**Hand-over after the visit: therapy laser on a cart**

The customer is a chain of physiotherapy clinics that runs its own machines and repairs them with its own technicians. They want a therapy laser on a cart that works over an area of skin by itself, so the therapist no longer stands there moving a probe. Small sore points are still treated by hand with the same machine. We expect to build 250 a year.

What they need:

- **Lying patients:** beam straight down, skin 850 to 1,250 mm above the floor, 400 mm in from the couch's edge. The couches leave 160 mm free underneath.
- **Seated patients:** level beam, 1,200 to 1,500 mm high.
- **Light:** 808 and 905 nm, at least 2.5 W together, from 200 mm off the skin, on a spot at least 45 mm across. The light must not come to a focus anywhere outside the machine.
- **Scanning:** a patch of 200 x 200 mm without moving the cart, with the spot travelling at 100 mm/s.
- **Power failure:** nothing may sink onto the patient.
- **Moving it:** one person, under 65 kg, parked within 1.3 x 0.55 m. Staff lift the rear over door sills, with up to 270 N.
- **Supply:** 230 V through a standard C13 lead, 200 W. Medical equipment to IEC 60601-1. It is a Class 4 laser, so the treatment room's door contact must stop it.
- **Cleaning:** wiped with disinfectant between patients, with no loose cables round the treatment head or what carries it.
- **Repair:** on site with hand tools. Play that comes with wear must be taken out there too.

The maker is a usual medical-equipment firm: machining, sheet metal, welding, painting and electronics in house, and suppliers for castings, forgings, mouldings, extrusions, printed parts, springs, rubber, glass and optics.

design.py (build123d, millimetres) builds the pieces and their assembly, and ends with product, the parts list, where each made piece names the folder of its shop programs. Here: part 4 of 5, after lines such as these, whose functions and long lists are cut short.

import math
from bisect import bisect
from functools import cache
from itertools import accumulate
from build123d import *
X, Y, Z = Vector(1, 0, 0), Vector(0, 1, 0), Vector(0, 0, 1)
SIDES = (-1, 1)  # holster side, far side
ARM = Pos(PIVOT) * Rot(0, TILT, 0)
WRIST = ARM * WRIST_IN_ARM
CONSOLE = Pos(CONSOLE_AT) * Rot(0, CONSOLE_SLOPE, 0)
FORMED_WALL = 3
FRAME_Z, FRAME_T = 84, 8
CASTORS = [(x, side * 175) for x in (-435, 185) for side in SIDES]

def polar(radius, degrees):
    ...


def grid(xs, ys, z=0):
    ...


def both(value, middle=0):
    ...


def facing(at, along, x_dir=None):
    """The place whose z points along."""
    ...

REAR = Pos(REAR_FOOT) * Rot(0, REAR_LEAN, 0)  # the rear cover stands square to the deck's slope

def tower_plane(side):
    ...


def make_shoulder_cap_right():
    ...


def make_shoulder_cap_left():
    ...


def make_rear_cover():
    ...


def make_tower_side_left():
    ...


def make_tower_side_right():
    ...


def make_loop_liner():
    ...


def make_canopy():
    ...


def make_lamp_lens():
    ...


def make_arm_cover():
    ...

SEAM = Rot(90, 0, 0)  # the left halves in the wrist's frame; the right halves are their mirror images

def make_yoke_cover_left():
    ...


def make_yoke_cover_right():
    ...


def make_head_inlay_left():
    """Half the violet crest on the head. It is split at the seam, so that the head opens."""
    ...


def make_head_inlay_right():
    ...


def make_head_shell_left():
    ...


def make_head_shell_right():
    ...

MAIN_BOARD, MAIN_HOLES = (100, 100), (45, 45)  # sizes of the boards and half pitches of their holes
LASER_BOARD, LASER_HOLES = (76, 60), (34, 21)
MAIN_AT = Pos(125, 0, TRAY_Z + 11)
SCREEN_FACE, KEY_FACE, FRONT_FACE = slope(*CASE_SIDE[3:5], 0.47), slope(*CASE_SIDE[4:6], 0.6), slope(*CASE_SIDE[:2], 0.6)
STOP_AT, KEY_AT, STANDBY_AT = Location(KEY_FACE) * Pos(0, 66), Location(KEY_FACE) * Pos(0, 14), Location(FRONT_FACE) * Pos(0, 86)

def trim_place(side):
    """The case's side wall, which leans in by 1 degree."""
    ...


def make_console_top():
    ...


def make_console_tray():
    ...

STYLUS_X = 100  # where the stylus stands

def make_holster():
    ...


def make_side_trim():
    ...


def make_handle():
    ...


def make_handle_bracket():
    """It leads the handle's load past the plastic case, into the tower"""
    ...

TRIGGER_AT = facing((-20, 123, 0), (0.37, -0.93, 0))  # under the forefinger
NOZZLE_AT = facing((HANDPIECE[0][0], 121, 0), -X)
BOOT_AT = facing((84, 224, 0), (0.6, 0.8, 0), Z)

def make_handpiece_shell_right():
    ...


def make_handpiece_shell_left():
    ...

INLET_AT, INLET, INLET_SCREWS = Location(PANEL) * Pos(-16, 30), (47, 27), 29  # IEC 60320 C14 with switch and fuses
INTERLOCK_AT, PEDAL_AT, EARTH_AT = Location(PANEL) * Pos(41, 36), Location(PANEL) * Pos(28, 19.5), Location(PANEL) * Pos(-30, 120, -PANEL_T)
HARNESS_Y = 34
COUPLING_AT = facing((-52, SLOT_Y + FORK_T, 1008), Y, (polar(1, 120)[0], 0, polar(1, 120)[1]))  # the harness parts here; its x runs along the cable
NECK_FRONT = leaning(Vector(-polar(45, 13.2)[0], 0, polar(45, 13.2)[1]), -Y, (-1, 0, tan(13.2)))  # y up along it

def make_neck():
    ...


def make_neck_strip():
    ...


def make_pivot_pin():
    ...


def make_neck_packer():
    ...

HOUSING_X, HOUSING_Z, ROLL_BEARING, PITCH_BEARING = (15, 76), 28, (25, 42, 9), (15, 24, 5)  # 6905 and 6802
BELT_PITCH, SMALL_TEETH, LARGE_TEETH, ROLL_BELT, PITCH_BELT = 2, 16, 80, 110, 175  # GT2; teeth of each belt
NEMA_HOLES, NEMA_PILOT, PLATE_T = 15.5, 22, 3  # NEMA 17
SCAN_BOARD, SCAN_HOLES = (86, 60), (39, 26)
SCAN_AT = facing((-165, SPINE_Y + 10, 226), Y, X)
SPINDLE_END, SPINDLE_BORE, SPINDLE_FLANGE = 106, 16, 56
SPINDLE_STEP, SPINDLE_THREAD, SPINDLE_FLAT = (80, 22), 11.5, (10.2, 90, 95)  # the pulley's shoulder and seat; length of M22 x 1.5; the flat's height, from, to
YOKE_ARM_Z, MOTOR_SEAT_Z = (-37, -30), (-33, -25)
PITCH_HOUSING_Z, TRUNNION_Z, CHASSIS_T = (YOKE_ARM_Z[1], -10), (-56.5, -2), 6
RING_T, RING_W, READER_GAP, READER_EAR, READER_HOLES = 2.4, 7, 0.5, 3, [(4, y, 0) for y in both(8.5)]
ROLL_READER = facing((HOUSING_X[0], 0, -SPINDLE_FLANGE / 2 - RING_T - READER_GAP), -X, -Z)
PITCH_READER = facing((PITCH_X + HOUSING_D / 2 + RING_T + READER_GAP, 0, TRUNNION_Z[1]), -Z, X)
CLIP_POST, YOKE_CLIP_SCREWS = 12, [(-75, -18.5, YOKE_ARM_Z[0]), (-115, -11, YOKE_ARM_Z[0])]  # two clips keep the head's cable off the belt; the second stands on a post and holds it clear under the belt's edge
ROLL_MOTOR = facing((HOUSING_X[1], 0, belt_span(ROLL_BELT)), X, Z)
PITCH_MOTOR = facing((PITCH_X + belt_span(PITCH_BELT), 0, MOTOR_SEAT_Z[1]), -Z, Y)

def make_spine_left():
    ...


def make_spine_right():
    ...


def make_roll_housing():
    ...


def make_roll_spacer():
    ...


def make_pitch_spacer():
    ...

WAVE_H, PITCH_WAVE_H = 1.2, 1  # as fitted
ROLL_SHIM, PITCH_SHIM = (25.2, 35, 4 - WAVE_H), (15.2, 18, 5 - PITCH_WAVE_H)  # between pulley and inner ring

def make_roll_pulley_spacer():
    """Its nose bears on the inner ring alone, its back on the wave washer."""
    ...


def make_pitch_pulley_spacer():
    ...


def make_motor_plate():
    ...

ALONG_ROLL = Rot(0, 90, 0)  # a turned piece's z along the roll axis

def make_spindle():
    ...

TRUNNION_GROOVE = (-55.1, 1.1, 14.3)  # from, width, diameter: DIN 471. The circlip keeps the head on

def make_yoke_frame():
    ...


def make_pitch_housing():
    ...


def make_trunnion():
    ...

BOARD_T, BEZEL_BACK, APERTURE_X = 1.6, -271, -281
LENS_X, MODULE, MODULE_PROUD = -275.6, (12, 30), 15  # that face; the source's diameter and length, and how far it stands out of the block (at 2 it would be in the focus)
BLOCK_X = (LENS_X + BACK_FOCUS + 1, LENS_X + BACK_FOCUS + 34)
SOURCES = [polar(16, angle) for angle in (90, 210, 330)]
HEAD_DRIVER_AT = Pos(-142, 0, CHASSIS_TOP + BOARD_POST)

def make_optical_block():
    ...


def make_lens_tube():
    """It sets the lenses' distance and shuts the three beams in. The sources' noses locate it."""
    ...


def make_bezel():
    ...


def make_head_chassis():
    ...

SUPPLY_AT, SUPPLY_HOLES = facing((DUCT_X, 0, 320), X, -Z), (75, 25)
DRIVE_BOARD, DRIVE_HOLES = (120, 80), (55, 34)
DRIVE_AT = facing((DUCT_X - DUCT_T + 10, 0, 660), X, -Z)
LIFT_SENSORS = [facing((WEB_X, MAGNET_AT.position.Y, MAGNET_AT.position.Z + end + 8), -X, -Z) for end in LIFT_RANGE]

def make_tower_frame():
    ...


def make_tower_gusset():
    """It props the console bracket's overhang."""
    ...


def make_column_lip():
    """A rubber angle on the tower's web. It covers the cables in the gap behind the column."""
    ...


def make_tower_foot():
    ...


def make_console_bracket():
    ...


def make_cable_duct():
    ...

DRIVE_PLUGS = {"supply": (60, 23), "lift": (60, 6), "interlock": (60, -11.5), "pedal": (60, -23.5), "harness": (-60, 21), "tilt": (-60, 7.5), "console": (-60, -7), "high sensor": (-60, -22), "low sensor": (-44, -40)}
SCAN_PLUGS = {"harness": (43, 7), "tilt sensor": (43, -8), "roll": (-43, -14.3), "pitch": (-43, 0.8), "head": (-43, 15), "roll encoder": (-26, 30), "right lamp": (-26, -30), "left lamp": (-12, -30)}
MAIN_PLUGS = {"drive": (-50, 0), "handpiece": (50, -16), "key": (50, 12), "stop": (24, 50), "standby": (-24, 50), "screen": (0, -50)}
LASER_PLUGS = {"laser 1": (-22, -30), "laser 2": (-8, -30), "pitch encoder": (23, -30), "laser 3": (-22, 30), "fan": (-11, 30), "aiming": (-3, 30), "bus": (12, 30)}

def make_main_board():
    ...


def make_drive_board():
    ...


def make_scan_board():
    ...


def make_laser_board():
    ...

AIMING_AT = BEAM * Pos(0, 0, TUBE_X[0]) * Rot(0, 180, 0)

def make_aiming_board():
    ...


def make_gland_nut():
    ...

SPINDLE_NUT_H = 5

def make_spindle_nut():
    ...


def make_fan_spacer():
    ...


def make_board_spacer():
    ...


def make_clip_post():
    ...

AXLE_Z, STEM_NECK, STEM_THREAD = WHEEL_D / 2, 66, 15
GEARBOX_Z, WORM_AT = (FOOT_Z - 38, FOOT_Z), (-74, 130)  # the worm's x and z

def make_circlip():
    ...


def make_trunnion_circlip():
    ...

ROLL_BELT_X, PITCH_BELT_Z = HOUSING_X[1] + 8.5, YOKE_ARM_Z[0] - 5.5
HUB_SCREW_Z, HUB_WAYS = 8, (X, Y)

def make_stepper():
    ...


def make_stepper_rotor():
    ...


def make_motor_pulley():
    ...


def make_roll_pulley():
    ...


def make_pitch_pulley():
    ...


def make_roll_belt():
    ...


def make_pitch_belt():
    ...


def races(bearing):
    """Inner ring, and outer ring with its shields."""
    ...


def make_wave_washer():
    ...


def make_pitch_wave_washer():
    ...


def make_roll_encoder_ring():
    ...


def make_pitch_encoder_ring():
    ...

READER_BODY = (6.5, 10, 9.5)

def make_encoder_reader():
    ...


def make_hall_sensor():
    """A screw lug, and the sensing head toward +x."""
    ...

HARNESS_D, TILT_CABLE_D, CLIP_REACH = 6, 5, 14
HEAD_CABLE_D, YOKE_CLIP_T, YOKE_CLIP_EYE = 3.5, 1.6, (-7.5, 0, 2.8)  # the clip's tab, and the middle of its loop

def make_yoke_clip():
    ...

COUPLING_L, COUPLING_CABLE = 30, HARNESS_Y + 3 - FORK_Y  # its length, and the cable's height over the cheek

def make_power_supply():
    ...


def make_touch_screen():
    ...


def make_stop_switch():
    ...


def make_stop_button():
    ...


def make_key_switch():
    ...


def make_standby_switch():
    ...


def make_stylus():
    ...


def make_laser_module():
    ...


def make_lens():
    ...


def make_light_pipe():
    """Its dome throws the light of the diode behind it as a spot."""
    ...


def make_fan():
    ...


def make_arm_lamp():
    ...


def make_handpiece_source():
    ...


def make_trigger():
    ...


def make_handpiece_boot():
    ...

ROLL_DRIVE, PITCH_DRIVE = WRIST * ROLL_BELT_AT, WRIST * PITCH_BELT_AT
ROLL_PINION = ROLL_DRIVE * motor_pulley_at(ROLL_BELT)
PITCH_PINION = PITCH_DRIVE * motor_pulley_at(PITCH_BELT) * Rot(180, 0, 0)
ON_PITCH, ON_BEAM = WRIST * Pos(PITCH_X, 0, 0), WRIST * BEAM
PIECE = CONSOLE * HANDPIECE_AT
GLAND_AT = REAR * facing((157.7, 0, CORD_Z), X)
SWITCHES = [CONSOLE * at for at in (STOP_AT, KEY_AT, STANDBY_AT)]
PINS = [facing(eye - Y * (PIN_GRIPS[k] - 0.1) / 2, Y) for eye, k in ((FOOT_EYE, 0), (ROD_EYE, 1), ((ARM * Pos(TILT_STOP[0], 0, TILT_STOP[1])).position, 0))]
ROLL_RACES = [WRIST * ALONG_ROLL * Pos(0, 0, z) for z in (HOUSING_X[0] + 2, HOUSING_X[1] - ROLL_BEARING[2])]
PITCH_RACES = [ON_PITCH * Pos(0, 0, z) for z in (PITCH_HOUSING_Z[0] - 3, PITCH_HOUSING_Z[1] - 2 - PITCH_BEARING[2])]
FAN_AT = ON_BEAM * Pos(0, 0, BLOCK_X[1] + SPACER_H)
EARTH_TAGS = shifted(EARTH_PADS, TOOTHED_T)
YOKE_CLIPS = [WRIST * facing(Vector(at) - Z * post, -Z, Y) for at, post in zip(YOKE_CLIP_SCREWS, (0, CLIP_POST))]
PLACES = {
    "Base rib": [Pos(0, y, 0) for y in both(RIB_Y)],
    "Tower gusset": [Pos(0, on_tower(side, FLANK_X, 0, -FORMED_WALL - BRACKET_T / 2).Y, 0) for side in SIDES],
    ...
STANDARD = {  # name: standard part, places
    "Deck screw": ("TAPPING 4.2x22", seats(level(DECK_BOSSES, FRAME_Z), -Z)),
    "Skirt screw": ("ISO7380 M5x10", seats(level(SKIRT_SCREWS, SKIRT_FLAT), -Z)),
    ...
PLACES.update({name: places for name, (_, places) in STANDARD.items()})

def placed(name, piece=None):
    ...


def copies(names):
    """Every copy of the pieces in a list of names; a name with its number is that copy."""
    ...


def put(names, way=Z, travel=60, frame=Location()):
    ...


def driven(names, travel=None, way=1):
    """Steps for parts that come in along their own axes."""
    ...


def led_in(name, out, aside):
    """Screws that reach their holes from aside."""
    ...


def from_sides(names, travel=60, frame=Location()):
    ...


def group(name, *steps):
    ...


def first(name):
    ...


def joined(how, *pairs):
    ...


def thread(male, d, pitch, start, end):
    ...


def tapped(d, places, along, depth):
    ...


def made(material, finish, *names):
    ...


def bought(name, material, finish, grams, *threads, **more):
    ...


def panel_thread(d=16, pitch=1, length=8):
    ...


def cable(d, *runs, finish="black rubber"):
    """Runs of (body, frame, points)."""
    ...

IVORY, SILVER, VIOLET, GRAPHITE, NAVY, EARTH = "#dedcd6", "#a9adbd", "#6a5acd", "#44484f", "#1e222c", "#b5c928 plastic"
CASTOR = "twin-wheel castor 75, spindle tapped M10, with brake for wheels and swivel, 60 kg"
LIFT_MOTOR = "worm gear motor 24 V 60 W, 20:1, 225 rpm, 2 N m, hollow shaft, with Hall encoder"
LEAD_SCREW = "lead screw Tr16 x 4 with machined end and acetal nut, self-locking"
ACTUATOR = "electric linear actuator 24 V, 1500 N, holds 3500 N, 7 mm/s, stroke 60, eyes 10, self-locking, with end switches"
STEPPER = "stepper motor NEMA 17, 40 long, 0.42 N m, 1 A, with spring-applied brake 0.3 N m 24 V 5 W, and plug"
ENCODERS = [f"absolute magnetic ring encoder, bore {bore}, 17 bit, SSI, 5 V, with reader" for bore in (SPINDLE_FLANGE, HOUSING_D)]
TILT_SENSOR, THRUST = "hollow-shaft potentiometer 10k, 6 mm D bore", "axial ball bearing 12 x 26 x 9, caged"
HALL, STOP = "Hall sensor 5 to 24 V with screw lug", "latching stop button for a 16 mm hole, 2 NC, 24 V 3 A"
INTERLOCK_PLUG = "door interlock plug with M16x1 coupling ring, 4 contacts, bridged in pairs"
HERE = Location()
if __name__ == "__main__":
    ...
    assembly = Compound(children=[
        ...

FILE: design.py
        HERE * make_shoulder_cap_left(),  # Shoulder cap left-1
        HERE * make_shoulder_cap_right(),  # Shoulder cap right-1
        ARM * facing((0, 0, 0), Y, X) * make_pivot_pin(),  # Pivot pin-1
        *placed("Circlip", make_circlip()),  # Circlip
        ARM * make_neck(),  # Neck-1
        ARM * Location(NECK_FRONT) * make_neck_strip(),  # Neck strip-1
        *placed("Neck packer", make_neck_packer()),  # Neck packer
        ARM * make_spine_left(),  # Spine left-1
        ARM * make_spine_right(),  # Spine right-1
        ARM * SCAN_AT * make_scan_board(),  # Scan board-1
        ARM * make_canopy(),  # Canopy-1
        ARM * make_loop_liner(),  # Loop liner-1
        *placed("Lamp lens", make_lamp_lens()),  # Lamp lens
        *placed("Arm lamp", make_arm_lamp()),  # Arm lamp
        ARM * make_arm_cover(),  # Arm cover-1
        WRIST * make_roll_housing(),  # Roll housing-1
        *placed("Roll outer ring", races(ROLL_BEARING)[1]),  # Roll outer ring
        *placed("Roll inner ring", races(ROLL_BEARING)[0]),  # Roll inner ring
        ROLL_RACES[0] * Pos(0, 0, ROLL_BEARING[2]) * make_roll_spacer(),  # Roll spacer-1
        WRIST * make_motor_plate(),  # Motor plate-1
        WRIST * ROLL_MOTOR * make_stepper(),  # Roll motor-1
        ROLL_PINION * Pos(0, 0, HOUSING_X[1] - ROLL_BELT_X) * make_stepper_rotor(),  # Roll rotor-1
        ROLL_PINION * make_motor_pulley(),  # Roll pinion-1
        ROLL_DRIVE * make_roll_pulley(),  # Roll pulley-1
        ROLL_DRIVE * make_roll_belt(),  # Roll belt-1
        WRIST * ROLL_READER * make_encoder_reader(),  # Roll reader-1
        WRIST * ALONG_ROLL * Pos(0, 0, HOUSING_X[0] - READER_BODY[2]) * make_roll_encoder_ring(),  # Roll encoder ring-1
        WRIST * ALONG_ROLL * make_spindle(),  # Spindle-1
        ROLL_RACES[1] * Pos(0, 0, ROLL_BEARING[2] + ROLL_SHIM[2]) * Rot(180, 0, 0) * make_roll_pulley_spacer(),  # Roll pulley spacer-1
        ROLL_RACES[1] * Pos(0, 0, ROLL_BEARING[2] + ROLL_SHIM[2]) * make_wave_washer(),  # Wave washer-1
        ROLL_DRIVE * Pos(0, 0, 11.5) * make_spindle_nut(),  # Spindle nut-1
        WRIST * make_yoke_frame(),  # Yoke frame-1
        ON_PITCH * make_pitch_housing(),  # Pitch housing-1
        *placed("Pitch outer ring", races(PITCH_BEARING)[1]),  # Pitch outer ring
        *placed("Pitch inner ring", races(PITCH_BEARING)[0]),  # Pitch inner ring
        PITCH_RACES[0] * Pos(0, 0, PITCH_BEARING[2]) * make_pitch_spacer(),  # Pitch spacer-1
        WRIST * PITCH_MOTOR * make_stepper(),  # Pitch motor-1
        PITCH_PINION * Rot(180, 0, 0) * Pos(0, 0, PITCH_BELT_Z - MOTOR_SEAT_Z[1]) * make_stepper_rotor(),  # Pitch rotor-1
        PITCH_PINION * make_motor_pulley(),  # Pitch pinion-1
        PITCH_DRIVE * make_pitch_pulley(),  # Pitch pulley-1
        PITCH_RACES[0] * Pos(0, 0, -PITCH_SHIM[2]) * make_pitch_pulley_spacer(),  # Pitch pulley spacer-1
        PITCH_DRIVE * make_pitch_belt(),  # Pitch belt-1
        PITCH_DRIVE * Pos(0, 0, -4.5 - PITCH_WAVE_H) * make_pitch_wave_washer(),  # Pitch wave washer-1
        ON_PITCH * Pos(0, 0, TRUNNION_GROOVE[0] + 0.1) * Rot(0, 0, -90) * make_trunnion_circlip(),  # Trunnion circlip-1
        WRIST * PITCH_READER * make_encoder_reader(),  # Pitch reader-1
        ON_PITCH * Pos(0, 0, PITCH_HOUSING_Z[1] + 3 - RING_W) * make_pitch_encoder_ring(),  # Pitch encoder ring-1
        *placed("Yoke clip", make_yoke_clip()),  # Yoke clip
        YOKE_CLIPS[1] * Pos(0, 0, -CLIP_POST) * make_clip_post(),  # Clip post-1
        WRIST * SEAM * make_yoke_cover_left(),  # Yoke cover left-1
        WRIST * SEAM * make_yoke_cover_right(),  # Yoke cover right-1
        ON_PITCH * make_trunnion(),  # Trunnion-1
        WRIST * make_head_chassis(),  # Head chassis-1
        ON_BEAM * make_optical_block(),  # Optical block-1
        *placed("Laser module", make_laser_module()),  # Laser module
        WRIST * AIMING_AT * make_aiming_board(),  # Aiming board-1
        ON_BEAM * make_lens_tube(),  # Lens tube-1
        ON_BEAM * make_bezel(),  # Bezel-1
        *placed("Lens", make_lens()),  # Lens
        *placed("Light pipe", make_light_pipe()),  # Light pipe
        FAN_AT * make_fan(),  # Fan-1
        *placed("Fan spacer", make_fan_spacer()),  # Fan spacer
        *placed("Board spacer", make_board_spacer()),  # Board spacer
        WRIST * HEAD_DRIVER_AT * make_laser_board(),  # Laser board-1
        WRIST * SEAM * make_head_shell_left(),  # Head shell left-1
        WRIST * SEAM * make_head_shell_right(),  # Head shell right-1
        WRIST * SEAM * make_head_inlay_left(),  # Head inlay left-1
        WRIST * SEAM * make_head_inlay_right(),  # Head inlay right-1
        HERE * make_tower_foot(),  # Tower foot-1
        HERE * make_tower_frame(),  # Tower frame-1
        *placed("Tower gusset", make_tower_gusset()),  # Tower gusset
        *placed("Column lip", make_column_lip()),  # Column lip
        CONSOLE * make_console_bracket(),  # Console bracket-1
        HERE * make_cable_duct(),  # Cable duct-1
        SUPPLY_AT * make_power_supply(),  # Power supply-1
        DRIVE_AT * make_drive_board(),  # Drive board-1
        *placed("Lift sensor", make_hall_sensor()),  # Lift sensor
        REAR * make_rear_cover(),  # Rear cover-1
        GLAND_AT * Pos(0, 0, -FORMED_WALL - 5.25) * make_gland_nut(),  # Gland nut-1
        Location(tower_plane(-1)) * make_tower_side_left(),  # Tower side left-1
        Location(tower_plane(1)) * make_tower_side_right(),  # Tower side right-1
        CONSOLE * make_console_tray(),  # Console tray-1
        CONSOLE * MAIN_AT * make_main_board(),  # Main board-1
        CONSOLE * make_console_top(),  # Console top-1
        CONSOLE * Location(SCREEN_FACE) * make_touch_screen(),  # Touch screen-1
        SWITCHES[0] * make_stop_switch(),  # Stop switch-1
        SWITCHES[0] * make_stop_button(),  # Stop button-1
        SWITCHES[1] * make_key_switch(),  # Key switch-1
        SWITCHES[2] * make_standby_switch(),  # Standby switch-1
        CONSOLE * trim_place(-1) * make_holster(),  # Holster-1
        CONSOLE * trim_place(1) * make_side_trim(),  # Side trim-1
        CONSOLE * trim_place(1) * Pos(STYLUS_X, 9, 25.92) * make_stylus(),  # Stylus-1
        CONSOLE * make_handle(),  # Handle-1
        CONSOLE * make_handle_bracket(),  # Handle bracket-1
        PIECE * make_handpiece_shell_left(),  # Handpiece shell left-1
        PIECE * make_handpiece_shell_right(),  # Handpiece shell right-1
        PIECE * NOZZLE_AT * make_handpiece_source(),  # Handpiece source-1
        PIECE * BOOT_AT * make_handpiece_boot(),  # Handpiece boot-1
        PIECE * TRIGGER_AT * make_trigger(),  # Trigger-1
        *placed("Deck screw"),  # Deck screw
        *placed("Skirt screw"),  # Skirt screw
        *placed("Castor bolt"),  # Castor bolt
        *placed("Ballast screw"),  # Ballast screw
        *placed("Post foot screw"),  # Post foot screw
        *placed("Post screw"),  # Post screw
        *placed("Column screw"),  # Column screw
        *placed("Gearbox screw"),  # Gearbox screw
        *placed("Lead screw nut"),  # Lead screw nut
        *placed("Lead nut screw"),  # Lead nut screw
        *placed("Panel screw"),  # Panel screw
        *placed("Inlet screw"),  # Inlet screw
        *placed("Pedal socket"),  # Pedal socket
        *placed("Inlet nut"),  # Inlet nut
        *placed("Earth stud"),  # Earth stud
        *placed("Earth nut"),  # Earth nut
        *placed("Earth screw"),  # Earth screw
        *placed("Box nut"),  # Box nut
        *placed("Panel standoff"),  # Panel standoff
        *placed("Box screw"),  # Box screw
        *placed("Cap washer"),  # Cap washer
        *placed("Cap screw"),  # Cap screw
        *placed("Collar washer"),  # Collar washer
        *placed("Collar screw"),  # Collar screw
        *placed("Top plate screw"),  # Top plate screw
        *placed("Lift magnet"),  # Lift magnet
        *placed("Clip screw"),  # Clip screw
        *placed("Duct clip screw"),  # Duct clip screw
        *placed("Duct clip nut"),  # Duct clip nut
        *placed("Coupling screw"),  # Coupling screw
        *placed("Foot clip"),  # Foot clip
        *placed("Rod clip"),  # Rod clip
        *placed("Tilt stop clip"),  # Tilt stop clip
        *placed("Tilt sensor screw"),  # Tilt sensor screw
        *placed("Back screw"),  # Back screw
        *placed("Shoulder nut"),  # Shoulder nut
        *placed("Shroud nut"),  # Shroud nut
        *placed("Shoulder screw"),  # Shoulder screw
        *placed("Shroud screw"),  # Shroud screw
        *placed("Pivot set screw"),  # Pivot set screw
        *placed("Strip screw"),  # Strip screw
        *placed("Neck bolt"),  # Neck bolt
        *placed("Neck nut"),  # Neck nut
        *placed("Neck dowel"),  # Neck dowel
        *placed("Housing dowel"),  # Housing dowel
        *placed("Housing screw"),  # Housing screw
        *placed("Scan standoff"),  # Scan standoff
        *placed("Scan board screw"),  # Scan board screw
        *placed("Canopy screw"),  # Canopy screw
        *placed("Arm cover screw"),  # Arm cover screw
        *placed("Rim screw"),  # Rim screw
        *placed("Plate screw"),  # Plate screw
        *placed("Roll motor screw"),  # Roll motor screw
        *placed("Roll stop"),  # Roll stop
        *placed("Roll stop pin"),  # Roll stop pin
        *placed("Roll reader screw"),  # Roll reader screw
        *placed("Roll pinion screw"),  # Roll pinion screw
        *placed("Roll pulley screw"),  # Roll pulley screw
        *placed("Flange screw"),  # Flange screw
        *placed("Pitch housing screw"),  # Pitch housing screw
        *placed("Pitch motor screw"),  # Pitch motor screw
        *placed("Pitch reader screw"),  # Pitch reader screw
        *placed("Pitch pinion screw"),  # Pitch pinion screw
        *placed("Pitch pulley screw"),  # Pitch pulley screw
        *placed("Pitch stop"),  # Pitch stop
        *placed("Pitch stop pin"),  # Pitch stop pin
        *placed("Yoke clip screw"),  # Yoke clip screw
        *placed("Clip post screw"),  # Clip post screw
        *placed("Yoke screw"),  # Yoke screw
        *placed("Yoke mount screw"),  # Yoke mount screw
        *placed("Trunnion screw"),  # Trunnion screw
        *placed("Block screw"),  # Block screw
        *placed("Bezel screw"),  # Bezel screw
        *placed("Fan screw"),  # Fan screw
        *placed("Head board screw"),  # Head board screw
        *placed("Head screw"),  # Head screw
        *placed("Chassis screw"),  # Chassis screw
        *placed("Tower bolt"),  # Tower bolt
        *placed("Tower standoff"),  # Tower standoff
        *placed("Tower screw"),  # Tower screw
        *placed("Rear nut"),  # Rear nut
        *placed("Rear screw"),  # Rear screw
        *placed("Side magnet"),  # Side magnet
        *placed("Tower stud"),  # Tower stud
        *placed("Tower nut"),  # Tower nut
        *placed("Supply screw"),  # Supply screw
        *placed("Drive standoff"),  # Drive standoff
        *placed("Drive board screw"),  # Drive board screw
        *placed("Lift sensor screw"),  # Lift sensor screw
        *placed("Gland"),  # Gland
        *placed("Tray nut"),  # Tray nut
        *placed("Tray screw"),  # Tray screw
        *placed("Bracket screw"),  # Bracket screw
        *placed("Console board screw"),  # Console board screw
        *placed("Case screw"),  # Case screw
        *placed("Trim screw"),  # Trim screw
        *placed("Handle screw"),  # Handle screw
        *placed("Handpiece screw"),  # Handpiece screw
    ])

    STEEL, ALUMINIUM = "mild steel S235", "aluminium 6061-T6"
    nema_threads = tapped(3, grid(both(NEMA_HOLES), both(NEMA_HOLES)), -Z, 4.5)
    hub_thread = lambda d, bore, hub: [tapped(d, [way * bore / 2 + Z * HUB_SCREW_Z], way, (hub - bore) / 2)[0] for way in HUB_WAYS]
    nut_thread = lambda d, pitch, high: thread(False, d, pitch, (0, 0, 0), (0, 0, high))
    pieces = {
        **made(STEEL, "black paint", "Base plate", "Base rib", "Ballast", "Connector panel", "Cable duct", "Tower foot", "Tower frame", "Tower gusset", "Console bracket", "Handle bracket"),
        **made(STEEL, f"{SILVER} paint", "Back panel"),
        **made(STEEL, f"{IVORY} paint", "Top plate", "Fork cheek", "Eye boss"),
        **made(STEEL, "zinc steel", "Column foot"),
        **made("free-cutting steel 11SMnPb30", "zinc steel", "Post"),
        **made("alloy steel 42CrMo4", "steel", "Pivot pin"),
        **made("stainless steel 303", "stainless steel", "Trunnion"),
        **made("aluminium 6063-T6", "aluminium", "Inner tube", "Outer tube", "Push tube", "Optical block"),
        **made(ALUMINIUM, "aluminium", "Roll housing", "Yoke frame", "Spindle", "Pitch housing", "Roll spacer", "Pitch spacer", "Roll pulley spacer", "Pitch pulley spacer", "Neck packer", "Motor plate", "Head chassis"),
        **made(ALUMINIUM, "#70727a paint", "Neck"),
        **made(ALUMINIUM, f"{SILVER} paint", "Handle"),
        **made(ALUMINIUM, "#2a2d33 paint", "Bezel"),
        **made("aluminium 5052-H32", "aluminium", "Spine left", "Spine right"),
        **made("aluminium 5052-H32", f"{IVORY} paint", "Neck strip"),
        **made("acetal (POM)", "black plastic", "Glide cap", "Glide collar", "Pivot spacer"),
        **made("ABS", f"{IVORY} plastic", "Deck boss", "Front shroud", "Shoulder cap left", "Shoulder cap right", "Arm cover"),
        **made("ABS", f"{SILVER} paint", "Shroud side left", "Shroud side right", "Canopy", "Loop liner", "Console top", "Console tray"),
        # What encloses the mains wiring and the supply is flame-retardant.
        **made("ABS V0", f"{IVORY} plastic", "Deck", "Rear cover"),
        **made("ABS V0", f"{NAVY} plastic", "Skirt"),
        **made("ABS V0", f"{SILVER} paint", "Tower side left", "Tower side right"),
        **made("ABS V0", "#8f939e paint", "Foot box"),
        **made("ABS", f"{VIOLET} plastic", "Holster", "Side trim"),
        **made("PC-ABS", f"{GRAPHITE} plastic", "Yoke cover left", "Yoke cover right", "Head shell left", "Head shell right"),
        **made("PC-ABS", "#35434f plastic", "Handpiece shell left", "Handpiece shell right"),
        **made("resin", f"{VIOLET} plastic", "Head inlay left", "Head inlay right"),
        **made("PA12", "black plastic", "Lens tube"),
        **made("PETG", "#e6e9f2 plastic", "Lamp lens"),
        **made("rubber", "black rubber", "Deck disc large", "Deck disc middle", "Deck disc small", "Column lip"),
        **made("FR4", "green plastic", "Main board", "Drive board", "Scan board", "Laser board", "Aiming board"),
        **{name: {"bought": part} for name, (part, _) in STANDARD.items()},
        "Castor stem": bought(CASTOR, "steel", "zinc steel", 45, *tapped(10, [(0, 0, FRAME_Z)], -Z, STEM_THREAD)),
        "Castor hood": bought(CASTOR, "PA6", "#c4c6cc plastic", 55),
        "Castor pedal": bought(CASTOR, "PA6", "#a01828 plastic", 4),
        "Castor wheels": bought(CASTOR, "PA6", "#c4c6cc plastic", 90),
        "Castor tyre": bought(CASTOR, "polyurethane", "#262a36 plastic", 20),
        "Lift motor": bought(LIFT_MOTOR, "steel and zinc", "black paint", 950),
        "Lift motor output": bought(LIFT_MOTOR, "steel", "steel", 110),
        "Lead screw": bought(LEAD_SCREW, "steel C45", "steel", 880, thread(True, 8, 1.25, (0, 0, GEARBOX_Z[0]), (0, 0, GEARBOX_Z[0] - 11))),
        "Lead nut": bought(LEAD_SCREW, "acetal (POM)", "white plastic", 40, thread(True, 22, 1.5, (0, 0, 0), (0, 0, 16))),
        "Thrust race": bought(THRUST, "bearing steel 100Cr6", "ground steel", 8),
        "Thrust washer": bought(THRUST, "bearing steel 100Cr6", "ground steel", 14),
        "Push tube plug": bought("screw plug DIN908 M22x1.5, steel, hexagon socket 10", STEEL, "zinc steel", 51, thread(True, 22, 1.5, (0, 0, -2.25), (0, 0, -14))),
        "Tilt actuator": bought(ACTUATOR, "aluminium and zinc", "aluminium", 680),
        "Tilt actuator rod": bought(ACTUATOR, "stainless steel", "chrome", 220),
        "Foot pin": bought("grooved clevis pin 10 x 55", "steel C45", "zinc steel", 36),
        "Tilt stop pin": bought("grooved clevis pin 8 x 55", "steel C45", "zinc steel", 23),
        "Rod pin": bought("grooved clevis pin 10 x 23", "steel C45", "zinc steel", 16),
        "Pivot bush": bought("flanged polymer plain bush 20 x 23 x 7, flange 30 x 1.5", "PA6-GF30", "grey plastic", 1.7),
        "Circlip": bought("shaft circlip DIN 471 20 x 1.2, groove 19 x 1.3", "spring steel", "blackened steel", 1.3, flexible=True),
        "Tilt sensor": bought(TILT_SENSOR, "PA6", "black plastic", 18),
        "Tilt sensor rotor": bought(TILT_SENSOR, "acetal (POM)", "white plastic", 2),

        **{name: bought(STEPPER, "steel and aluminium", "black paint", 335, *nema_threads) for name in ("Roll motor", "Pitch motor")},
        **{name: bought(STEPPER, "steel", "ground steel", 45) for name in ("Roll rotor", "Pitch rotor")},
        **{name: bought("toothed pulley GT2, 16 teeth, bore 5, two set screws", "aluminium 6061", "aluminium", 3.3, *hub_thread(3, 5, 13)) for name in ("Roll pinion", "Pitch pinion")},
        "Roll pulley": bought("toothed pulley GT2, 80 teeth, two set screws, bore 22", "aluminium 6061", "aluminium", 54, *hub_thread(4, SPINDLE_STEP[1], 36)),
        "Pitch pulley": bought("toothed pulley GT2, 80 teeth, two set screws, bore 15", "aluminium 6061", "aluminium", 53, *hub_thread(4, PITCH_BEARING[0], 26)),
        **{name: bought(f"timing belt round-tooth 2 mm, 6 wide, endless, {teeth * BELT_PITCH} long, {teeth} teeth", "rubber", "black rubber", 0.015 * teeth, flexible=True)
           for name, teeth in (("Roll belt", ROLL_BELT), ("Pitch belt", PITCH_BELT))},
        "Roll inner ring": bought("ball bearing 6905-2Z, 25 x 42 x 9", "bearing steel 100Cr6", "ground steel", 13),
        "Roll outer ring": bought("ball bearing 6905-2Z, 25 x 42 x 9", "bearing steel 100Cr6", "ground steel", 29),
        "Pitch inner ring": {"bought": "BEARING 6802"},
        "Pitch outer ring": {"bought": "BEARING 6802"},
        "Wave washer": bought("wave spring washer 25 x 35 x 0.4, for 25 mm shaft, 60 N", "spring steel", "bright steel", 1.4, flexible=True),
        "Pitch wave washer": bought("wave spring washer 18.6 x 15.3 x 0.25, 25 N", "spring steel", "bright steel", 0.17, flexible=True),
        "Trunnion circlip": bought("shaft circlip DIN 471 15 x 1, groove 14.3 x 1.1", "spring steel", "blackened steel", 0.72, flexible=True),
        "Spindle nut": bought("hex lock nut M22x1.5, 27 across flats, 5 high", "brass", "nickel", 12, nut_thread(SPINDLE_STEP[1], 1.5, SPINDLE_NUT_H)),
        "Lift sensor": bought(HALL, "PA6", "black plastic", 1),
        "Roll encoder ring": bought(ENCODERS[0], "stainless steel and ferrite rubber", "blackened steel", 17),
        "Pitch encoder ring": bought(ENCODERS[1], "stainless steel and ferrite rubber", "blackened steel", 11),
        **{name: bought(encoder, "PA6", "black plastic", 2) for name, encoder in zip(("Roll reader", "Pitch reader"), ENCODERS)},
        "Yoke clip": bought("nylon P-clip for a cable of 3.5 mm, M3", "PA6", "black plastic", 0.25, flexible=True),
        **{name: bought("nylon P-clip for two cables of 6 mm, M3", "PA6", "black plastic", 1, flexible=True) for name in ("Cable clip", "Duct clip")},
        "Grommet": bought("rubber grommet for a 40 mm hole, 40 x 32, 3 mm panel", "rubber", "black rubber", 6),
        "Harness coupling": bought("wire-to-wire connector pair, 6 poles, 5 A, keyed and latched, with screw lug", "PA6", "black plastic", 6),
        "Mains inlet": bought("mains inlet IEC 60320 C14 with two-pole switch, 250 V 10 A, and two fuses T 2.5 A", "PA6", "black plastic", 32),
        "Interlock socket": bought("door interlock socket, 16 mm, 4 pins", "brass", "nickel", 13, panel_thread(), thread(True, 16, 1, (0, 0, 2.5), (0, 0, 9))),
        "Interlock plug": bought(INTERLOCK_PLUG, "brass", "nickel", 30, thread(False, 16, 1, (0, 0, 3), (0, 0, 9))),
        "Interlock boot": bought(INTERLOCK_PLUG, "PVC", "black plastic", 3),
        "Panel nut": bought("hex lock nut M16x1, 19 across flats", "brass", "nickel", 2, nut_thread(16, 1, 2.5)),
        "Pedal socket nut": bought("hex lock nut M8x1, 10 across flats", "brass", "nickel", 0.6, nut_thread(8, 1, 2)),
        "Gland nut": bought("hex lock nut M12x1.5, 17 across flats", "PA6", "black plastic", 1, nut_thread(12, 1.5, 5)),
        "Earth tag": bought("crimped earth tag M4", "copper", "tin", 0.8),
        "Earth washer": bought("toothed lock washer DIN 6797 A 4.3, 4.3 x 8", "spring steel", "zinc steel", 0.13),
        "Power supply": bought("enclosed medical power supply 24 V 200 W, 8.8 A, IEC 60601-1, 2 MOPP, with terminal cover, 215 x 115 x 30", "aluminium", "aluminium", 660, *tapped(4, grid(both(SUPPLY_HOLES[0]), both(SUPPLY_HOLES[1])), Z, 4)),
        "Touch screen": bought("touch screen 7 inch, 165 x 100, with cover glass 184 x 126 and serial interface, 5 V 3 W", "glass", "black plastic", 260),
        "Stop switch": bought(STOP, "PA6", "yellow plastic", 10, panel_thread()),
        "Stop button": bought(STOP, "PA6", "red plastic", 6),
        "Key switch": bought("key switch 16 mm, 24 V 2 A, with key", "zinc", "chrome", 35, panel_thread()),
        "Standby switch": bought("latching push switch 16 mm, 24 V 2 A", "PA6", "red plastic", 8, panel_thread()),
        "Stylus": bought("touch screen stylus", "ABS", "white plastic", 5),
        "Laser module": bought("laser diode module 808 and 905 nm, 1.1 W, 25 degree beam, with 5 V driver, an input for each wavelength, monitor photodiode and thermistor, 12 x 30", "brass", "brass", 18),
        "Lens": bought("singlet lens 20 mm, plano-convex, f 40 mm, glass", "glass", "clear glass", 2.3),
        "Light pipe": bought("light pipe 5 x 8 with lens end", "PC", "clear", 0.2),
        "Fan": bought("fan 40 mm, 24 V 1.2 W", "PBT-GF30", "black plastic", 17),
        "Fan spacer": bought("round spacer M3 x 10, bore 3.2, outside 6, nylon", "PA6", "white plastic", 0.23),
        **{name: bought("round spacer M3 x 12, bore 3.2, outside 6, nylon", "PA6", "white plastic", 0.28) for name in ("Board spacer", "Clip post")},
        "Arm lamp": bought("LED bar 24 V 0.5 W, 50 x 8, with plug", "FR4", "white plastic", 2),
        "Handpiece source": bought("laser diode module 808 and 905 nm, 1.1 W, with 5 V driver, an input for each wavelength, red guide light, monitor photodiode, thermistor, lens and nozzle", "aluminium", "black paint", 30),
        "Trigger": bought("momentary push button 12 mm with ring light, 5 V 2 A", "PA6", "black plastic", 3),
        "Handpiece boot": bought("strain relief sleeve with a collar, moulded on its coiled 6 mm cable", "PVC", "black plastic", 4),
    }
    for name in ("Box screw", "Inlet screw", "Shroud screw", "Tower screw", "Chassis screw"):
        pieces[name]["finish"] = "stainless steel"
    pieces["Spindle"]["threads"] = [thread(True, SPINDLE_STEP[1], 1.5, (0, 0, SPINDLE_END), (0, 0, SPINDLE_END - SPINDLE_THREAD))]

    castors = range(1, len(CASTORS) + 1)
    bodies = {
        "frame": [],
        **{f"swivel {k}": copies(f"Castor hood-{k}, Castor pedal-{k}") for k in castors},
        **{f"wheel {k}": copies(f"Castor wheels-{k}, Castor tyre-{k}, Castor tyre-{k + len(CASTORS)}") for k in castors},
        "lift screw": copies("Lead screw, Lift motor output, Thrust washer, Lead screw nut"),
        "carriage": copies("Outer tube, Glide collar, Collar washer, Collar screw, Lead nut, Lead nut screw, Push tube, Push tube plug, Top plate, Top plate screw, Fork cheek, Eye boss, Pivot bush, Harness coupling, Coupling screw, Foot pin, Foot clip, "
                           "Tilt sensor, Tilt sensor screw, Back panel, Back screw, Shoulder nut, Shroud nut, Front shroud, Shroud side left, Shroud side right, Shroud screw, Shoulder cap left, Shoulder cap right, "
                           "Shoulder screw, Lift magnet, Cable clip, Clip screw"),
        "handpiece": copies("Handpiece shell left, Handpiece shell right, Handpiece screw, Handpiece source, Handpiece boot, Trigger"),
        "actuator": copies("Tilt actuator"),
        "actuator rod": copies("Tilt actuator rod, Rod pin, Rod clip"),
        "arm": copies("Neck, Pivot spacer, Neck dowel, Housing dowel, Pivot pin, Circlip, Pivot set screw, Tilt stop pin, Tilt stop clip, Tilt sensor rotor, Neck strip, Strip screw, Neck packer, Neck bolt, Neck nut, Spine left, Spine right, Scan standoff, Scan board, "
                      "Scan board screw, Grommet, Canopy, Loop liner, Lamp lens, Arm lamp, Arm cover, Canopy screw, Arm cover screw, Rim screw, Roll housing, Housing screw, Roll outer ring, Roll spacer, Motor plate, Plate screw, Roll motor, "
                      "Roll motor screw, Roll belt, Roll stop, Roll reader, Roll reader screw"),
        "roll rotor": copies("Roll rotor, Roll pinion, Roll pinion screw"),
        "yoke": copies("Spindle, Roll stop pin, Roll inner ring, Roll pulley spacer, Wave washer, Roll pulley, Roll pulley screw, Roll encoder ring, Spindle nut, Yoke frame, Flange screw, Pitch housing, Pitch housing screw, Pitch outer ring, "
                       "Pitch spacer, Pitch motor, Pitch motor screw, Pitch belt, Pitch stop, Pitch encoder ring, Yoke clip, Yoke clip screw, Clip post, Clip post screw, Yoke cover left, Yoke cover right, Yoke screw, Yoke mount screw"),
        "pitch rotor": copies("Pitch rotor, Pitch pinion, Pitch pinion screw"),
        "head": copies("Trunnion, Pitch inner ring, Pitch pulley spacer, Pitch wave washer, Pitch pulley, Pitch pulley screw, Trunnion circlip, Pitch stop pin, Pitch reader, Pitch reader screw, Head chassis, Trunnion screw, "
                       "Optical block, Block screw, Laser module, Lens tube, Aiming board, Bezel, Bezel screw, Lens, Light pipe, Fan, Fan spacer, Fan screw, Board spacer, Laser board, Head board screw, Head shell left, Head shell right, Head screw, Chassis screw, Head inlay left, Head inlay right"),
    }

    # Each cable is laid and plugged while its way is open: the arm's harness in the neck before the strip, the column's in its clips; they meet at the coupling before the shroud closes. The tower is closed last.
    order = [
        first("Base plate"), put("Base rib"), put("Ballast"), put("Post"), put("Earth washer-2"), put("Earth tag-2"), *driven("Ballast screw, Post foot screw, Earth screw"),
        put("Skirt", -Z, 90), *driven("Skirt screw"),
        *[put(f"Castor stem-{k}, Castor hood-{k}, Castor pedal-{k}, Castor wheels-{k}, Castor tyre-{k}, Castor tyre-{k + len(CASTORS)}", -Z) for k in castors], *driven("Castor bolt"),
        group("deck", first("Deck"), put("Deck boss", -Z), put("Deck disc large, Deck disc middle, Deck disc small")),
        put("@deck", Z, 90), *driven("Deck screw", 40),
        group("column", first("Column foot"), put("Thrust race, Thrust washer"),
              group("lift screw", first("Lead screw, Lead nut"), put("Push tube", Z, 260), *driven("Lead nut screw")), put("@lift screw", Z, 80),
              put("Inner tube", Z, 780), *driven("Column screw"), put("Lift motor, Lift motor output", -Z), *driven("Gearbox screw"), *driven("Lead screw nut", 20)),
        put("@column", Z, 90), *driven("Post screw"),
        group("panel", first("Connector panel"), *driven("Panel standoff, Earth stud", way=-1), *driven("Inlet nut, Box nut", 5), *[put(name, -Z, 10, EARTH_AT) for name in ("Earth washer-1", "Earth tag-1")], *driven("Earth nut"),
              put("Interlock socket, Pedal socket", Z, 20, INLET_AT), put("Panel nut-1, Pedal socket nut", -Z, 20, INLET_AT)),
        put("@panel", Z, 120), *driven("Panel screw"), put("Mains inlet", Z, 30, INLET_AT), *driven("Inlet screw"),
        put("Foot box", Z, 810), *driven("Box screw"), put("Interlock plug, Interlock boot", Z, 20, INTERLOCK_AT),
        put("Glide cap", Z, 90), *driven("Cap washer, Cap screw"),
        group("outer tube", first("Outer tube"), *driven("Lift magnet"), put("Cable clip", X), *driven("Clip screw")),
        put("@outer tube", Z, 440), *from_sides("Glide collar", 70), *driven("Collar washer, Collar screw"),
        group("fork", first("Top plate"), put("Fork cheek"), *driven("Eye boss", 7), *driven("Pivot bush", 8)),
        put("@fork"), *driven("Top plate screw"), put("Push tube plug", Z, 60), put("Harness coupling", Y, 20), *driven("Coupling screw"),
        put("Tilt actuator, Tilt actuator rod", Z, 320), put("Foot pin", -Y), put("Foot clip", -X, 12, PINS[0]),
        group("back panel", first("Back panel"), *driven("Shroud nut, Shoulder nut", 5)), put("@back panel", X, 90), *driven("Back screw"),
        group("bracket", first("Console bracket"), *driven("Tray nut", 5)),
        group("tower", first("Tower foot"), put("Tower frame"), put("@bracket", Z, 80, CONSOLE), put("Tower gusset", -Z, 20), *driven("Tower standoff, Tower stud", 12, -1), *driven("Rear nut", 5),
              *driven("Lift sensor, Lift sensor screw"), put("Column lip", -X, 20)),
        put("@tower", Z, 60), *led_in("Tower bolt", 80, lambda at: X * 200),
        group("duct", first("Cable duct"), *driven("Drive standoff", way=-1), *driven("Duct clip nut", 5), put("Duct clip", -X), *driven("Duct clip screw"),
              put("Power supply", X), *driven("Supply screw"), put("Drive board", X), *driven("Drive board screw")),
        put("@duct", X, 200), put("Earth washer-3", X, 12), put("Earth tag-3", X, 12), *driven("Tower nut"),
        group("roll unit", first("Roll housing"), put("Roll outer ring-1, Roll inner ring-1", X, 70, WRIST), put("Roll spacer", X, 60, WRIST), put("Roll outer ring-2, Roll inner ring-2", X, 20, WRIST),
              put("Motor plate", X, 20, WRIST), *driven("Plate screw, Roll stop"), put("Roll reader", -X, 20, WRIST), *driven("Roll reader screw"),
              group("spindle", first("Spindle"), *driven("Roll stop pin", way=-1), put("Roll encoder ring", -X, 20, WRIST)), put("@spindle", -X, 110, WRIST),
              put("Roll motor, Roll rotor", -X, 30, WRIST), *driven("Roll motor screw"),
              *[put(name, X, 40, WRIST) for name in ("Roll pulley spacer", "Wave washer", "Roll pulley", "Spindle nut")],
              put("Roll pinion", X, 30, WRIST), *driven("Roll pulley screw, Roll pinion screw"), {"put": copies("Roll belt"), "in_place": "wound"},
              put("Yoke frame", -X, 20, WRIST), *driven("Flange screw"), put("Pitch outer ring-1, Pitch inner ring-1", Z, 20, WRIST), put("Pitch spacer", Z, 20, WRIST),
              put("Pitch outer ring-2, Pitch inner ring-2", Z, 20, WRIST), put("Pitch housing", Z, 30, WRIST), *driven("Pitch housing screw, Pitch stop"), put("Pitch encoder ring", Z, 20, WRIST),
              group("trunnion", first("Trunnion"), *driven("Pitch stop pin")), put("@trunnion", Z, 60, WRIST),
              put("Pitch motor, Pitch rotor", Z, 50, WRIST), *driven("Pitch motor screw"),
              *[put(name, -Z, 30, WRIST) for name in ("Pitch pulley spacer", "Pitch wave washer", "Pitch pulley, Pitch pinion", "Trunnion circlip")],
              *driven("Pitch pulley screw, Pitch pinion screw"), {"put": copies("Pitch belt"), "in_place": "wound"},
              put("Clip post", -Z, 20, WRIST), put("Yoke clip", -Z, 20, WRIST), *driven("Yoke clip screw, Clip post screw"),
              put("Yoke cover right", Y, 60, WRIST), *driven("Yoke mount screw"), put("Yoke cover left", -Y, 60, WRIST), *driven("Yoke screw")),
        group("optics", first("Optical block"), *driven("Laser module", 40, -1), put("Lens tube", -X, 20, WRIST), put("Aiming board", -X, 20, WRIST),
              group("bezel", first("Bezel"), *driven("Lens", 12, -1), *driven("Light pipe", 12)), put("@bezel", -X, 20, WRIST), *driven("Bezel screw"),
              put("Fan spacer", X, 20, WRIST), put("Fan", X, 20, WRIST), *driven("Fan screw"), put("Head chassis", -Z, 20, WRIST), *driven("Block screw"),
              put("Pitch reader", -Z, 20, WRIST), *driven("Pitch reader screw")),
        group("arm", first("Neck"), *driven("Neck dowel", 55, -1), put("Neck strip", NECK_FRONT.z_dir, 20, ARM), *driven("Strip screw"), *from_sides("Neck packer"), put("Spine left", -Y),
              group("spine", first("Spine right"), *driven("Scan standoff", way=-1), *driven("Grommet")), put("@spine", Y), *driven("Neck bolt, Neck nut"),
              put("Scan board", Y, 20), *driven("Scan board screw"), put("@roll unit", -X, 120, WRIST), *driven("Housing dowel, Housing screw"),
              put("@optics", Z, 30, WRIST), *driven("Trunnion screw"), put("Board spacer", Z, 20, WRIST), put("Laser board", Z, 30, WRIST), *driven("Head board screw"),
              *from_sides("Head shell left, Head shell right", 70), *driven("Head screw, Chassis screw"), put("Head inlay left", Z, 20, WRIST), put("Head inlay right", Z, 20, WRIST),
              group("canopy", first("Canopy"), put("Loop liner, Lamp lens", -Z, 30, ARM), put("Arm lamp", -Z, 30, ARM)),
              put("@canopy", Z, 120, ARM), *driven("Canopy screw"), put("Arm cover", -NECK_FRONT.y_dir, 220, ARM), *driven("Arm cover screw, Rim screw, Pivot spacer")),
        put("@arm", Z, 130), put("Pivot pin", -Y, 90), *driven("Pivot set screw"), *driven("Circlip", 16), put("Tilt stop pin", -Y, 60), put("Tilt stop clip", -X, 12, PINS[2]),
        put("Rod pin", -Y, 50), put("Rod clip", -X, 12, PINS[1]), put("Tilt sensor, Tilt sensor rotor", Y, 30), *driven("Tilt sensor screw"),
        *[{"put": [cap], "path": [[0, 0, 14], [0, side * 80, 0]]} for side, cap in zip(SIDES, copies("Shoulder cap left, Shoulder cap right"))],
        *driven("Shoulder screw"), put("Front shroud", -X, 180), *from_sides("Shroud side left, Shroud side right"), *driven("Shroud screw"),
        put("Console tray", Z, 60, CONSOLE), *driven("Tray screw"),
        group("handle", first("Handle"), put("Handle bracket", -X, 20, CONSOLE), *driven("Handle screw")), put("@handle", Z, 60, CONSOLE), *driven("Bracket screw"),
        put("Main board", Z, 40, CONSOLE), *driven("Console board screw"),
        group("rear cover", first("Rear cover"), *driven("Gland"), put("Gland nut", -Z, 12, GLAND_AT)),
        put("@rear cover", X, 200, REAR), *driven("Rear screw"),
        group("left side", first("Tower side left"), put("Side magnet-1, Side magnet-2", -Z, 5, PLACES["Side magnet"][0])), put("@left side", -Y),
        group("right side", first("Tower side right"), put("Side magnet-3, Side magnet-4", -Z, 5, PLACES["Side magnet"][2])), put("@right side", Y), *driven("Tower screw"),
        group("console top", first("Console top"), put("Touch screen", SCREEN_FACE.z_dir, 20, CONSOLE), put("Stop switch, Stop button", Z, 40, SWITCHES[0]), put("Key switch", Z, 40, SWITCHES[1]),
              put("Standby switch", Z, 40, SWITCHES[2]), *[put(f"Panel nut-{k + 2}", -Z, 26, at) for k, at in enumerate(SWITCHES)],
              *from_sides("Holster, Side trim", 30), *driven("Trim screw")),
        put("@console top", Z, 60, CONSOLE), *led_in("Case screw", 100, lambda at: Y * at.Y * 1.5), put("Stylus", Z, 60, CONSOLE * trim_place(1)),
        group("handpiece", first("Handpiece shell right"), put("Handpiece source, Handpiece boot, Trigger", -Z, 20, PIECE), put("Handpiece shell left", -Z, 30, PIECE), *driven("Handpiece screw")),
        put("@handpiece", X, 180, PIECE),
    ]

    # Supply and signals
    # Mains 230 V 1 A: inlet with switch and fuses -> power supply, in three cores. Earth wires of their own go from the inlet to panel and base plate, and from the supply to the tower.
    # 24 V 8.8 A: power supply -> drive board, fused 8 A; from there 1 A for the console. 5 V: a regulator on each board but the aiming board. An RS-485 pair links the boards.
    # 24 V switched, 7 A at most: two force-guided relays in series on the drive board, then a soft start of 2 A. Each coil has a channel of its own through stop button and door interlock, both behind the key switch.
    #   The controller reads the door and each relay's second contact, and won't start again on a welded one.
    # Lift motor 2.5 A and tilt actuator 1.5 A: one DRV8871 bridge each, limited to 2.9 and 1.1 A, on the drive board. It reads their currents, the lift's encoder, its two end sensors and the pedal.
    #   They run one at a time, the lift only while the pedal is held; the controller stops it at 400 N upward and 100 N downward.
    # Arm rail, 2.2 A, fused 3 A: harness -> scan board. Roll and pitch steppers, 1 A a phase: one A4988 each. Their brakes, 0.2 A: one switch each, in the motors' cables; they shut when the rail drops.
    #   The scan board also reads the roll encoder and the tilt sensor, and lights the arm's lamps. The laser board reads the pitch encoder, and runs fan and aiming lights.
    # Laser rail, 0.55 A, fused 1 A: a switch of its own on the drive board, off while the arm is set; one core each in the harness and the console's cable.
    #   Laser board and main board each make 5 V from it, behind a second switch, give their sources the 808 and 905 nm signals.
    #   The handpiece's supply also passes through its trigger, which is lit while it emits. Screen, stop button, key and standby switch: main board.
    def fixed(*points):
        return "frame", HERE, *points

    def at_board(body, frame, size, spot):
        """The last two points of a cable, at a plug on a board's edge."""
        out = X * math.copysign(1, spot[0]) if abs(spot[0]) == size[0] / 2 else Y * math.copysign(1, spot[1])
        return body, frame, *(Vector(*spot, BOARD_T + 2.6) + out * reach for reach in (7, 0.5))

    drive = lambda plug: at_board("frame", DRIVE_AT, DRIVE_BOARD, DRIVE_PLUGS[plug])
    scan = lambda plug: at_board("arm", ARM * SCAN_AT, SCAN_BOARD, SCAN_PLUGS[plug])
    main = lambda plug: at_board("frame", CONSOLE * MAIN_AT, MAIN_BOARD, MAIN_PLUGS[plug])
    head = lambda plug, aside=0: at_board("head", WRIST * HEAD_DRIVER_AT * Pos(aside, 0), LASER_BOARD, LASER_PLUGS[plug])
    at_tag = lambda k: ("frame", EARTH_TAGS[k], (26, 0, 2.45), (19, 0, 2.45))
    backward = lambda run: (*run[:2], *run[:1:-1])

    def bend(start, way, onward, radius):
        """Points along a quarter circle, from one direction to another."""
        way, onward = way.normalized(), onward.normalized()
        return [Vector(start) + way * v + onward * (radius - u) for u, v in (polar(radius, angle) for angle in range(0, 91, 15))]

    def coil(middle, turns):
        """Points up a coil of radius 20, with its turns 9 apart. It starts and ends on its -x side, heading for -y."""
        return [Vector(middle) + Vector(*polar(20, 180 + 30 * k), 0.75 * k) for k in range(12 * turns + 1)]

    def lift_loop(plug, y):
        """Through the duct's window and its clip, down into a loop, and up through the clip behind the column."""
        near = DRIVE_PLUGS[plug][1]
        return (backward(drive(plug)), fixed(*bend((72.2, near, 748), Z, -X, 19), *bend((53.2, near, 767), -X, -Z, 19)[1:], (35.5, 0.8 * near + 0.2 * y, 733), (43, y, 704), (51.5, y, 682), (53.6, y, 668), (53.7, y, 656), (53.7, y, 640), (52, y, 450), (51.5, y, 412), (22, y, 382)),
                ("carriage", HERE, (-8.2, y, 412), (-8.2, y, 440), (-8.2, y, 520), (-8.2, y, 570), (-8.2, y, 890), (-8.2, y, 932), (-14, y, 950)))

    at_lift_sensor = lambda k: ("frame", LIFT_SENSORS[k], (12.5, 0, 3.5), (19, 0, 3.5))
    at_coupling = lambda end: ("carriage", COUPLING_AT, *[(end * (COUPLING_L / 2 + reach), 0, COUPLING_CABLE) for reach in (12, 0.4)])
    at_module = lambda k: ("head", ON_BEAM, *[(*SOURCES[k], BLOCK_X[1] + out) for out in (1.3 - MODULE_PROUD, -0.7, 0.3)])
    through_clip = lambda k: ("yoke", YOKE_CLIPS[k], *[Vector(YOKE_CLIP_EYE) + Y * along for along in (5, -5)])

    def neck_groove(y, depth):
        return ("arm", ARM, (-12, y, -42), (-32, y, -33), (-42.5, y, -14)), ("arm", ARM * Location(NECK_FRONT), (-y, 10, -depth), (-y, 70, -depth), (-y, 140, -depth))

    def spindle_bore(plug, y, z):
        high = (SCAN_AT * Pos(*SCAN_PLUGS[plug])).position.Z
        return backward(scan(plug)), ("arm", ARM, (-236, 40 + y, 0.4 * high + 143), (-251, 27 + y, 240 + z)), ("arm", WRIST, (118, 8 + y, z), (100, y, z)), ("yoke", WRIST, (50, y, z), (8, y, z))

    cables = [
        cable(6, fixed((-112, 4, 160), (-104, 4, 155), (-95, 2, 141), (-92, -4, 122), (-76, -12, 106), (-40, -20, 104), (0, -20, 107), (45, -24, 114), (76, -28, 160), (77, -28, 205), (77, -28, 215))),
        cable(2.5, fixed((-112, 24, 168), (-106, 24.5, 172), (-101, 26, 184), (-108, 30, 202), (-126, 30, 216)), at_tag(0), finish=EARTH),
        cable(2.5, fixed((-112, 24, 164), (-107, 25, 160), (-104, 27, 148), (-105, 33, 126), (-103, 35, 104)), at_tag(1), finish=EARTH),
        cable(2.5, fixed((77, 9, 215), (77, 9, 205), (71, 14, 182), (45, 26, 168), (15, 26, 165)), at_tag(2), finish=EARTH),
        cable(5, fixed((77, 28, 215), *bend((77, 28, 205), -Z, X, 18), *bend((95, 28, 187), X, Z, 18)[1:], (106, 24, 430), (76, 22, 560)), drive("supply")),
        cable(5, fixed((-49, 60, 127), (-42, 58, 125), (-26, 42, 116), (-6, 20, 112), (30, 8, 112), (84, 4, 130), (116, 4, 240), (104, 4, 440), (76, 4, 560)), drive("lift")),
        cable(3.5, fixed((-123.5, -41, 168), (-112, -41.5, 164), (-96, -46, 146), (-62, -50, 118), (-24, -36, 114), (0, -12, 118), (40, -10, 120), (88, -12, 146), (110, -12, 250), (102, -12, 440), (76, -12, 560)), drive("interlock")),
        cable(3.5, fixed((-123, -28, 151), (-113, -28.5, 147), (-100, -34, 130), (-66, -44, 108), (-26, -32, 108), (0, -6, 108), (44, -3, 114), (94, -21, 146), (112, -22, 250), (102, -22, 440), (76, -22, 560)), drive("pedal")),
        cable(2.5, at_lift_sensor(0), fixed((-3, -46, 562), (4, -36, 562), (24, -32, 590), (46, -30, 700), (50, -28, 746), (53.5, -28, 754), (61, -29, 757), (69, -31, 754), (72.2, -34, 746), (72.2, -52, 730), (72.2, -56, 712)), drive("low sensor")),
        cable(2.5, at_lift_sensor(1), fixed((-2.5, -46, 812), (-1, -36, 784), (14, -28, 772), (54, -22, 768), (72.2, -22, 748)), drive("high sensor")),
        cable(HARNESS_D, *lift_loop("harness", HARNESS_Y + 3), at_coupling(-1)),
        cable(HARNESS_D, backward(at_coupling(1)), ("carriage", HERE, (-82, 34, 1064), (-100, 20, 1096), (-118, 4, 1126)), *neck_groove(2.2, 6),
              ("arm", ARM, (-12, 2, 176), (-46, 6, 198), (-80, 26, 207), (-102, 41, 216)), scan("harness")),
        cable(TILT_CABLE_D, *lift_loop("tilt", HARNESS_Y - 2.8), ("carriage", HERE, (-24, 31, 970), (-33, 31, 1012), (-58, 30, 1058), (-78, 22, 1082), (-92, 6, 1088)), ("actuator", HERE, (-100, -6, 1074), (-100, -6, 1062.5))),
        cable(3, ("carriage", HERE, (-122, 36, 1172.5), (-122, 36, 1160), (-120, 32, 1132), (-116, 22, 1114), (-116, 6, 1108), (-124, -3, 1124)), *neck_groove(-3.6, 6),
              ("arm", ARM, (-10, -4, 182), (-44, 0, 208), (-74, 23, 213), (-94, 37, 222), (-106, 42.5, 231)), scan("tilt sensor")),
        cable(4, ("arm", WRIST, (39.5, 0, 85), *bend((39.5, 0, 87), Z, X + Y * 0.3, 12.5)), ("arm", ARM, (-305, 24, 322), (-272, 44, 298), (-240, 47, 252)), scan("roll")),
        cable(2.5, ("arm", WRIST, (9, 0, -37.8), (9, 0, -39), (18, 4, -48), (60, 24, -52), (124, 38, -58)), ("arm", ARM, (-214, 43, 177), (-198, 43, 179)), scan("roll encoder")),
        cable(2, ("arm", ARM, (-300, 92.5, 281), (-300, 88, 281), (-288, 78, 281), (-230, 66, 281), (-197, 46, 276)), scan("right lamp")),
        cable(2, ("arm", ARM, (-256, -92.5, 281), (-256, -88, 281), (-232, -66, 290), (-196, 0, 298), (-178, 38, 286)), scan("left lamp")),
        cable(4, *spindle_bore("pitch", 2.2, 3), ("yoke", WRIST, *bend((3.6, 2.2, 3), -X, Y + Z * 0.3, 12.4), *bend((-8.8, 14.1, 6.6), Y + Z * 0.3, -X, 12.4)[1:], (-26.3, 26, 10.2))),
        cable(HEAD_CABLE_D, *spindle_bore("head", -2.2, -2), ("yoke", WRIST, *bend((3, -2.2, -2), -X, -Y - Z * 0.2, 11.6), (-21, -25.5, -8), (-38, -26, -21), (-56, -26, -36)), through_clip(0),
              ("yoke", WRIST, (-90, -24.5, -43), (-100, -21, -49)), through_clip(1), ("yoke", WRIST, (-129, -15, -53.5), (-144, -2, -60)),
              ("head", WRIST, *bend((-150.6, 0, -61), -X, Z, 11.4), (-161.5, -1, -25), *bend((-160, -2, 0.4), Z, Y, 11.2), (-157, 26, 12), (-153.5, 39, 14), (-150, 47, 16), (-141.5, 51, 18), (-133.5, 47.5, 19.5), (-130.3, 41.5, 20.2)), head("bus")),
        cable(2.5, ("head", WRIST * PITCH_READER, (6.9, 0, 6.5), (9, 0, 6.5)), ("head", WRIST, (-121, -9, -9), (-120, -28, -8), (-119, -45, 2), (-119, -47, 13)), head("pitch encoder")),
        cable(2.5, at_module(1), ("head", WRIST, (-197, -19, 26), (-193, -29, 25), (-182, -44, 21), (-170, -46, 20.2)), head("laser 1")),
        cable(2.5, at_module(0), ("head", WRIST, (-197.5, 0, 54), (-190, -4, 61), (-174, -26, 54), (-158, -42, 42), (-150.5, -45.5, 33), *bend((-150, -45, 28.2), -Z, Y, 8)[1:-1]), head("laser 2")),
        cable(2.5, at_module(2), ("head", WRIST, (-197, 19, 26), (-193, 29, 25), (-182, 44, 21), (-170, 46, 20.2)), head("laser 3")),
        *[cable(1.2, ("head", WRIST, (-189.4, 20.3, 40 + off), (-189.4, 26, 40 + off), (-178, 40, 36 + off), (-158, 46, 26 + off)), head("fan", off), finish=finish) for off, finish in ((1, "red plastic"), (-1, "black plastic"))],
        cable(2, ("head", WRIST, (-263.5, 0, 64.5), (-254, 0, 64.5), (-215, 6, 66), (-178, 30, 54), (-150, 45, 30)), head("aiming")),
        cable(6, backward(drive("console")), fixed((68, -6, 820), (30, 0, 925)), ("frame", CONSOLE, (45, 0, -58), (37.5, 0, -40), *bend((36, 0, -26.8), Z, X, 18)), main("drive")),
        cable(3, ("frame", CONSOLE * STOP_AT, (0, 0, -28.5), (0, 0, -36)), ("frame", CONSOLE, (226, 68, 14), (190, 76, 2), (156, 72, -7)), main("stop")),
        cable(3, ("frame", CONSOLE * KEY_AT, (0, 0, -28.5), (0, 0, -36)), ("frame", CONSOLE, (224, 8, 18), (198, 12, 0)), main("key")),
        cable(3, ("frame", CONSOLE * STANDBY_AT, (0, 0, -28.5), (0, 0, -38)), ("frame", CONSOLE, (72, 84, 16), (98, 74, -6)), main("standby")),
        cable(3.5, ("frame", CONSOLE * Location(SCREEN_FACE), (0, -50, -6.3), (0, -50, -16)), ("frame", CONSOLE, (126, -72, 40), (125, -78, 6), (125, -68, -7)), main("screen")),
        cable(6, backward(main("handpiece")), ("frame", CONSOLE, *bend((182, -16, -8.8), X, -Z, 18)[1:], (196, -12, -60)), fixed((146, 0, 780), (140, 0, 620), (152, 0, 540)),
              ("frame", GLAND_AT, *[(0, 0, out) for out in (-22, -10, 10, 20)]),
              fixed((246, -1, 515), (258, -8, 490), (262, -18, 440), (276, -40, 400), (294, -72, 382), (307, -110, 377), *coil((330, -150, 380), 9), *bend((310, -150, 461), -Y, Z, 20)[1:],
                    (316, -170, 560), (329, -170, 650), (363, -168, 782), (385, -165, 896), (369, -163, 964), (334, -160, 988)), ("handpiece", PIECE * BOOT_AT, (0, 0, 62), (0, 0, 0), (0, 0, -6)),
              ("handpiece", PIECE, (58, 200, 0), (32, 173, 0), (-24, 159, 0), (-58, 146.5, 0), (-72, 136, 0), (-82, 125, 0), (-92, 121.5, 0))),
        cable(3, ("handpiece", PIECE * TRIGGER_AT, (0, 0, -17.6)), ("handpiece", PIECE, (-35, 141, 2), (-44, 137, 4), (-53, 129, 5), (-65, 122, 5), (-80, 120, 5), (-92, 120, 5))),
    ]

    product = {
        "name": "Robotic therapy laser",
        "yearly": 250,
        "pieces": pieces,
        "bodies": bodies,

        "joins": [
            *joined("weld", ("Base rib", "Base plate"), ("Fork cheek", "Top plate"), ("Eye boss", "Fork cheek"), ("Tower frame", "Tower foot"), ("Console bracket", "Tower frame"),
                    ("Tower gusset", "Tower frame"), ("Tower gusset", "Console bracket")),
            # Screen and arm lamps sit on adhesive tape, the laser modules in heat-conducting cement
            *joined("glue", ("Deck boss, Deck disc large, Deck disc middle, Deck disc small", "Deck"), ("Lamp lens, Loop liner", "Canopy"), ("Arm lamp", "Lamp lens"), ("Head inlay left, Head inlay right", "Head shell left, Head shell right"), ("Column lip", "Tower frame"),
                    ("Lift magnet", "Outer tube"), ("Roll encoder ring", "Spindle"), ("Pitch encoder ring", "Pitch housing"), ("Touch screen", "Console top"), ("Laser module", "Optical block"),
                    ("Lens, Light pipe", "Bezel"), ("Handpiece source, Handpiece boot, Trigger", "Handpiece shell right"), ("Side magnet", "Tower side left, Tower side right")),
            *joined("magnet", ("Side magnet", "Rear screw")),
            # Nuts, studs and standoffs are clinched into their sheet
            *joined("press", ("Panel standoff, Earth stud, Inlet nut, Box nut", "Connector panel"), ("Tower standoff, Tower stud, Rear nut", "Tower frame"), ("Tray nut", "Console bracket"),
                    ("Drive standoff, Duct clip nut", "Cable duct"), ("Scan standoff", "Spine right"), ("Shroud nut, Shoulder nut", "Back panel"), ("Pivot bush", "Fork cheek"),
                    ("Pivot spacer, Neck dowel", "Neck"), ("Housing dowel", "Roll housing"), ("Roll stop pin", "Spindle"), ("Pitch stop pin", "Trunnion")),
            *joined("rests", ("Stylus", "Side trim")),
        ],
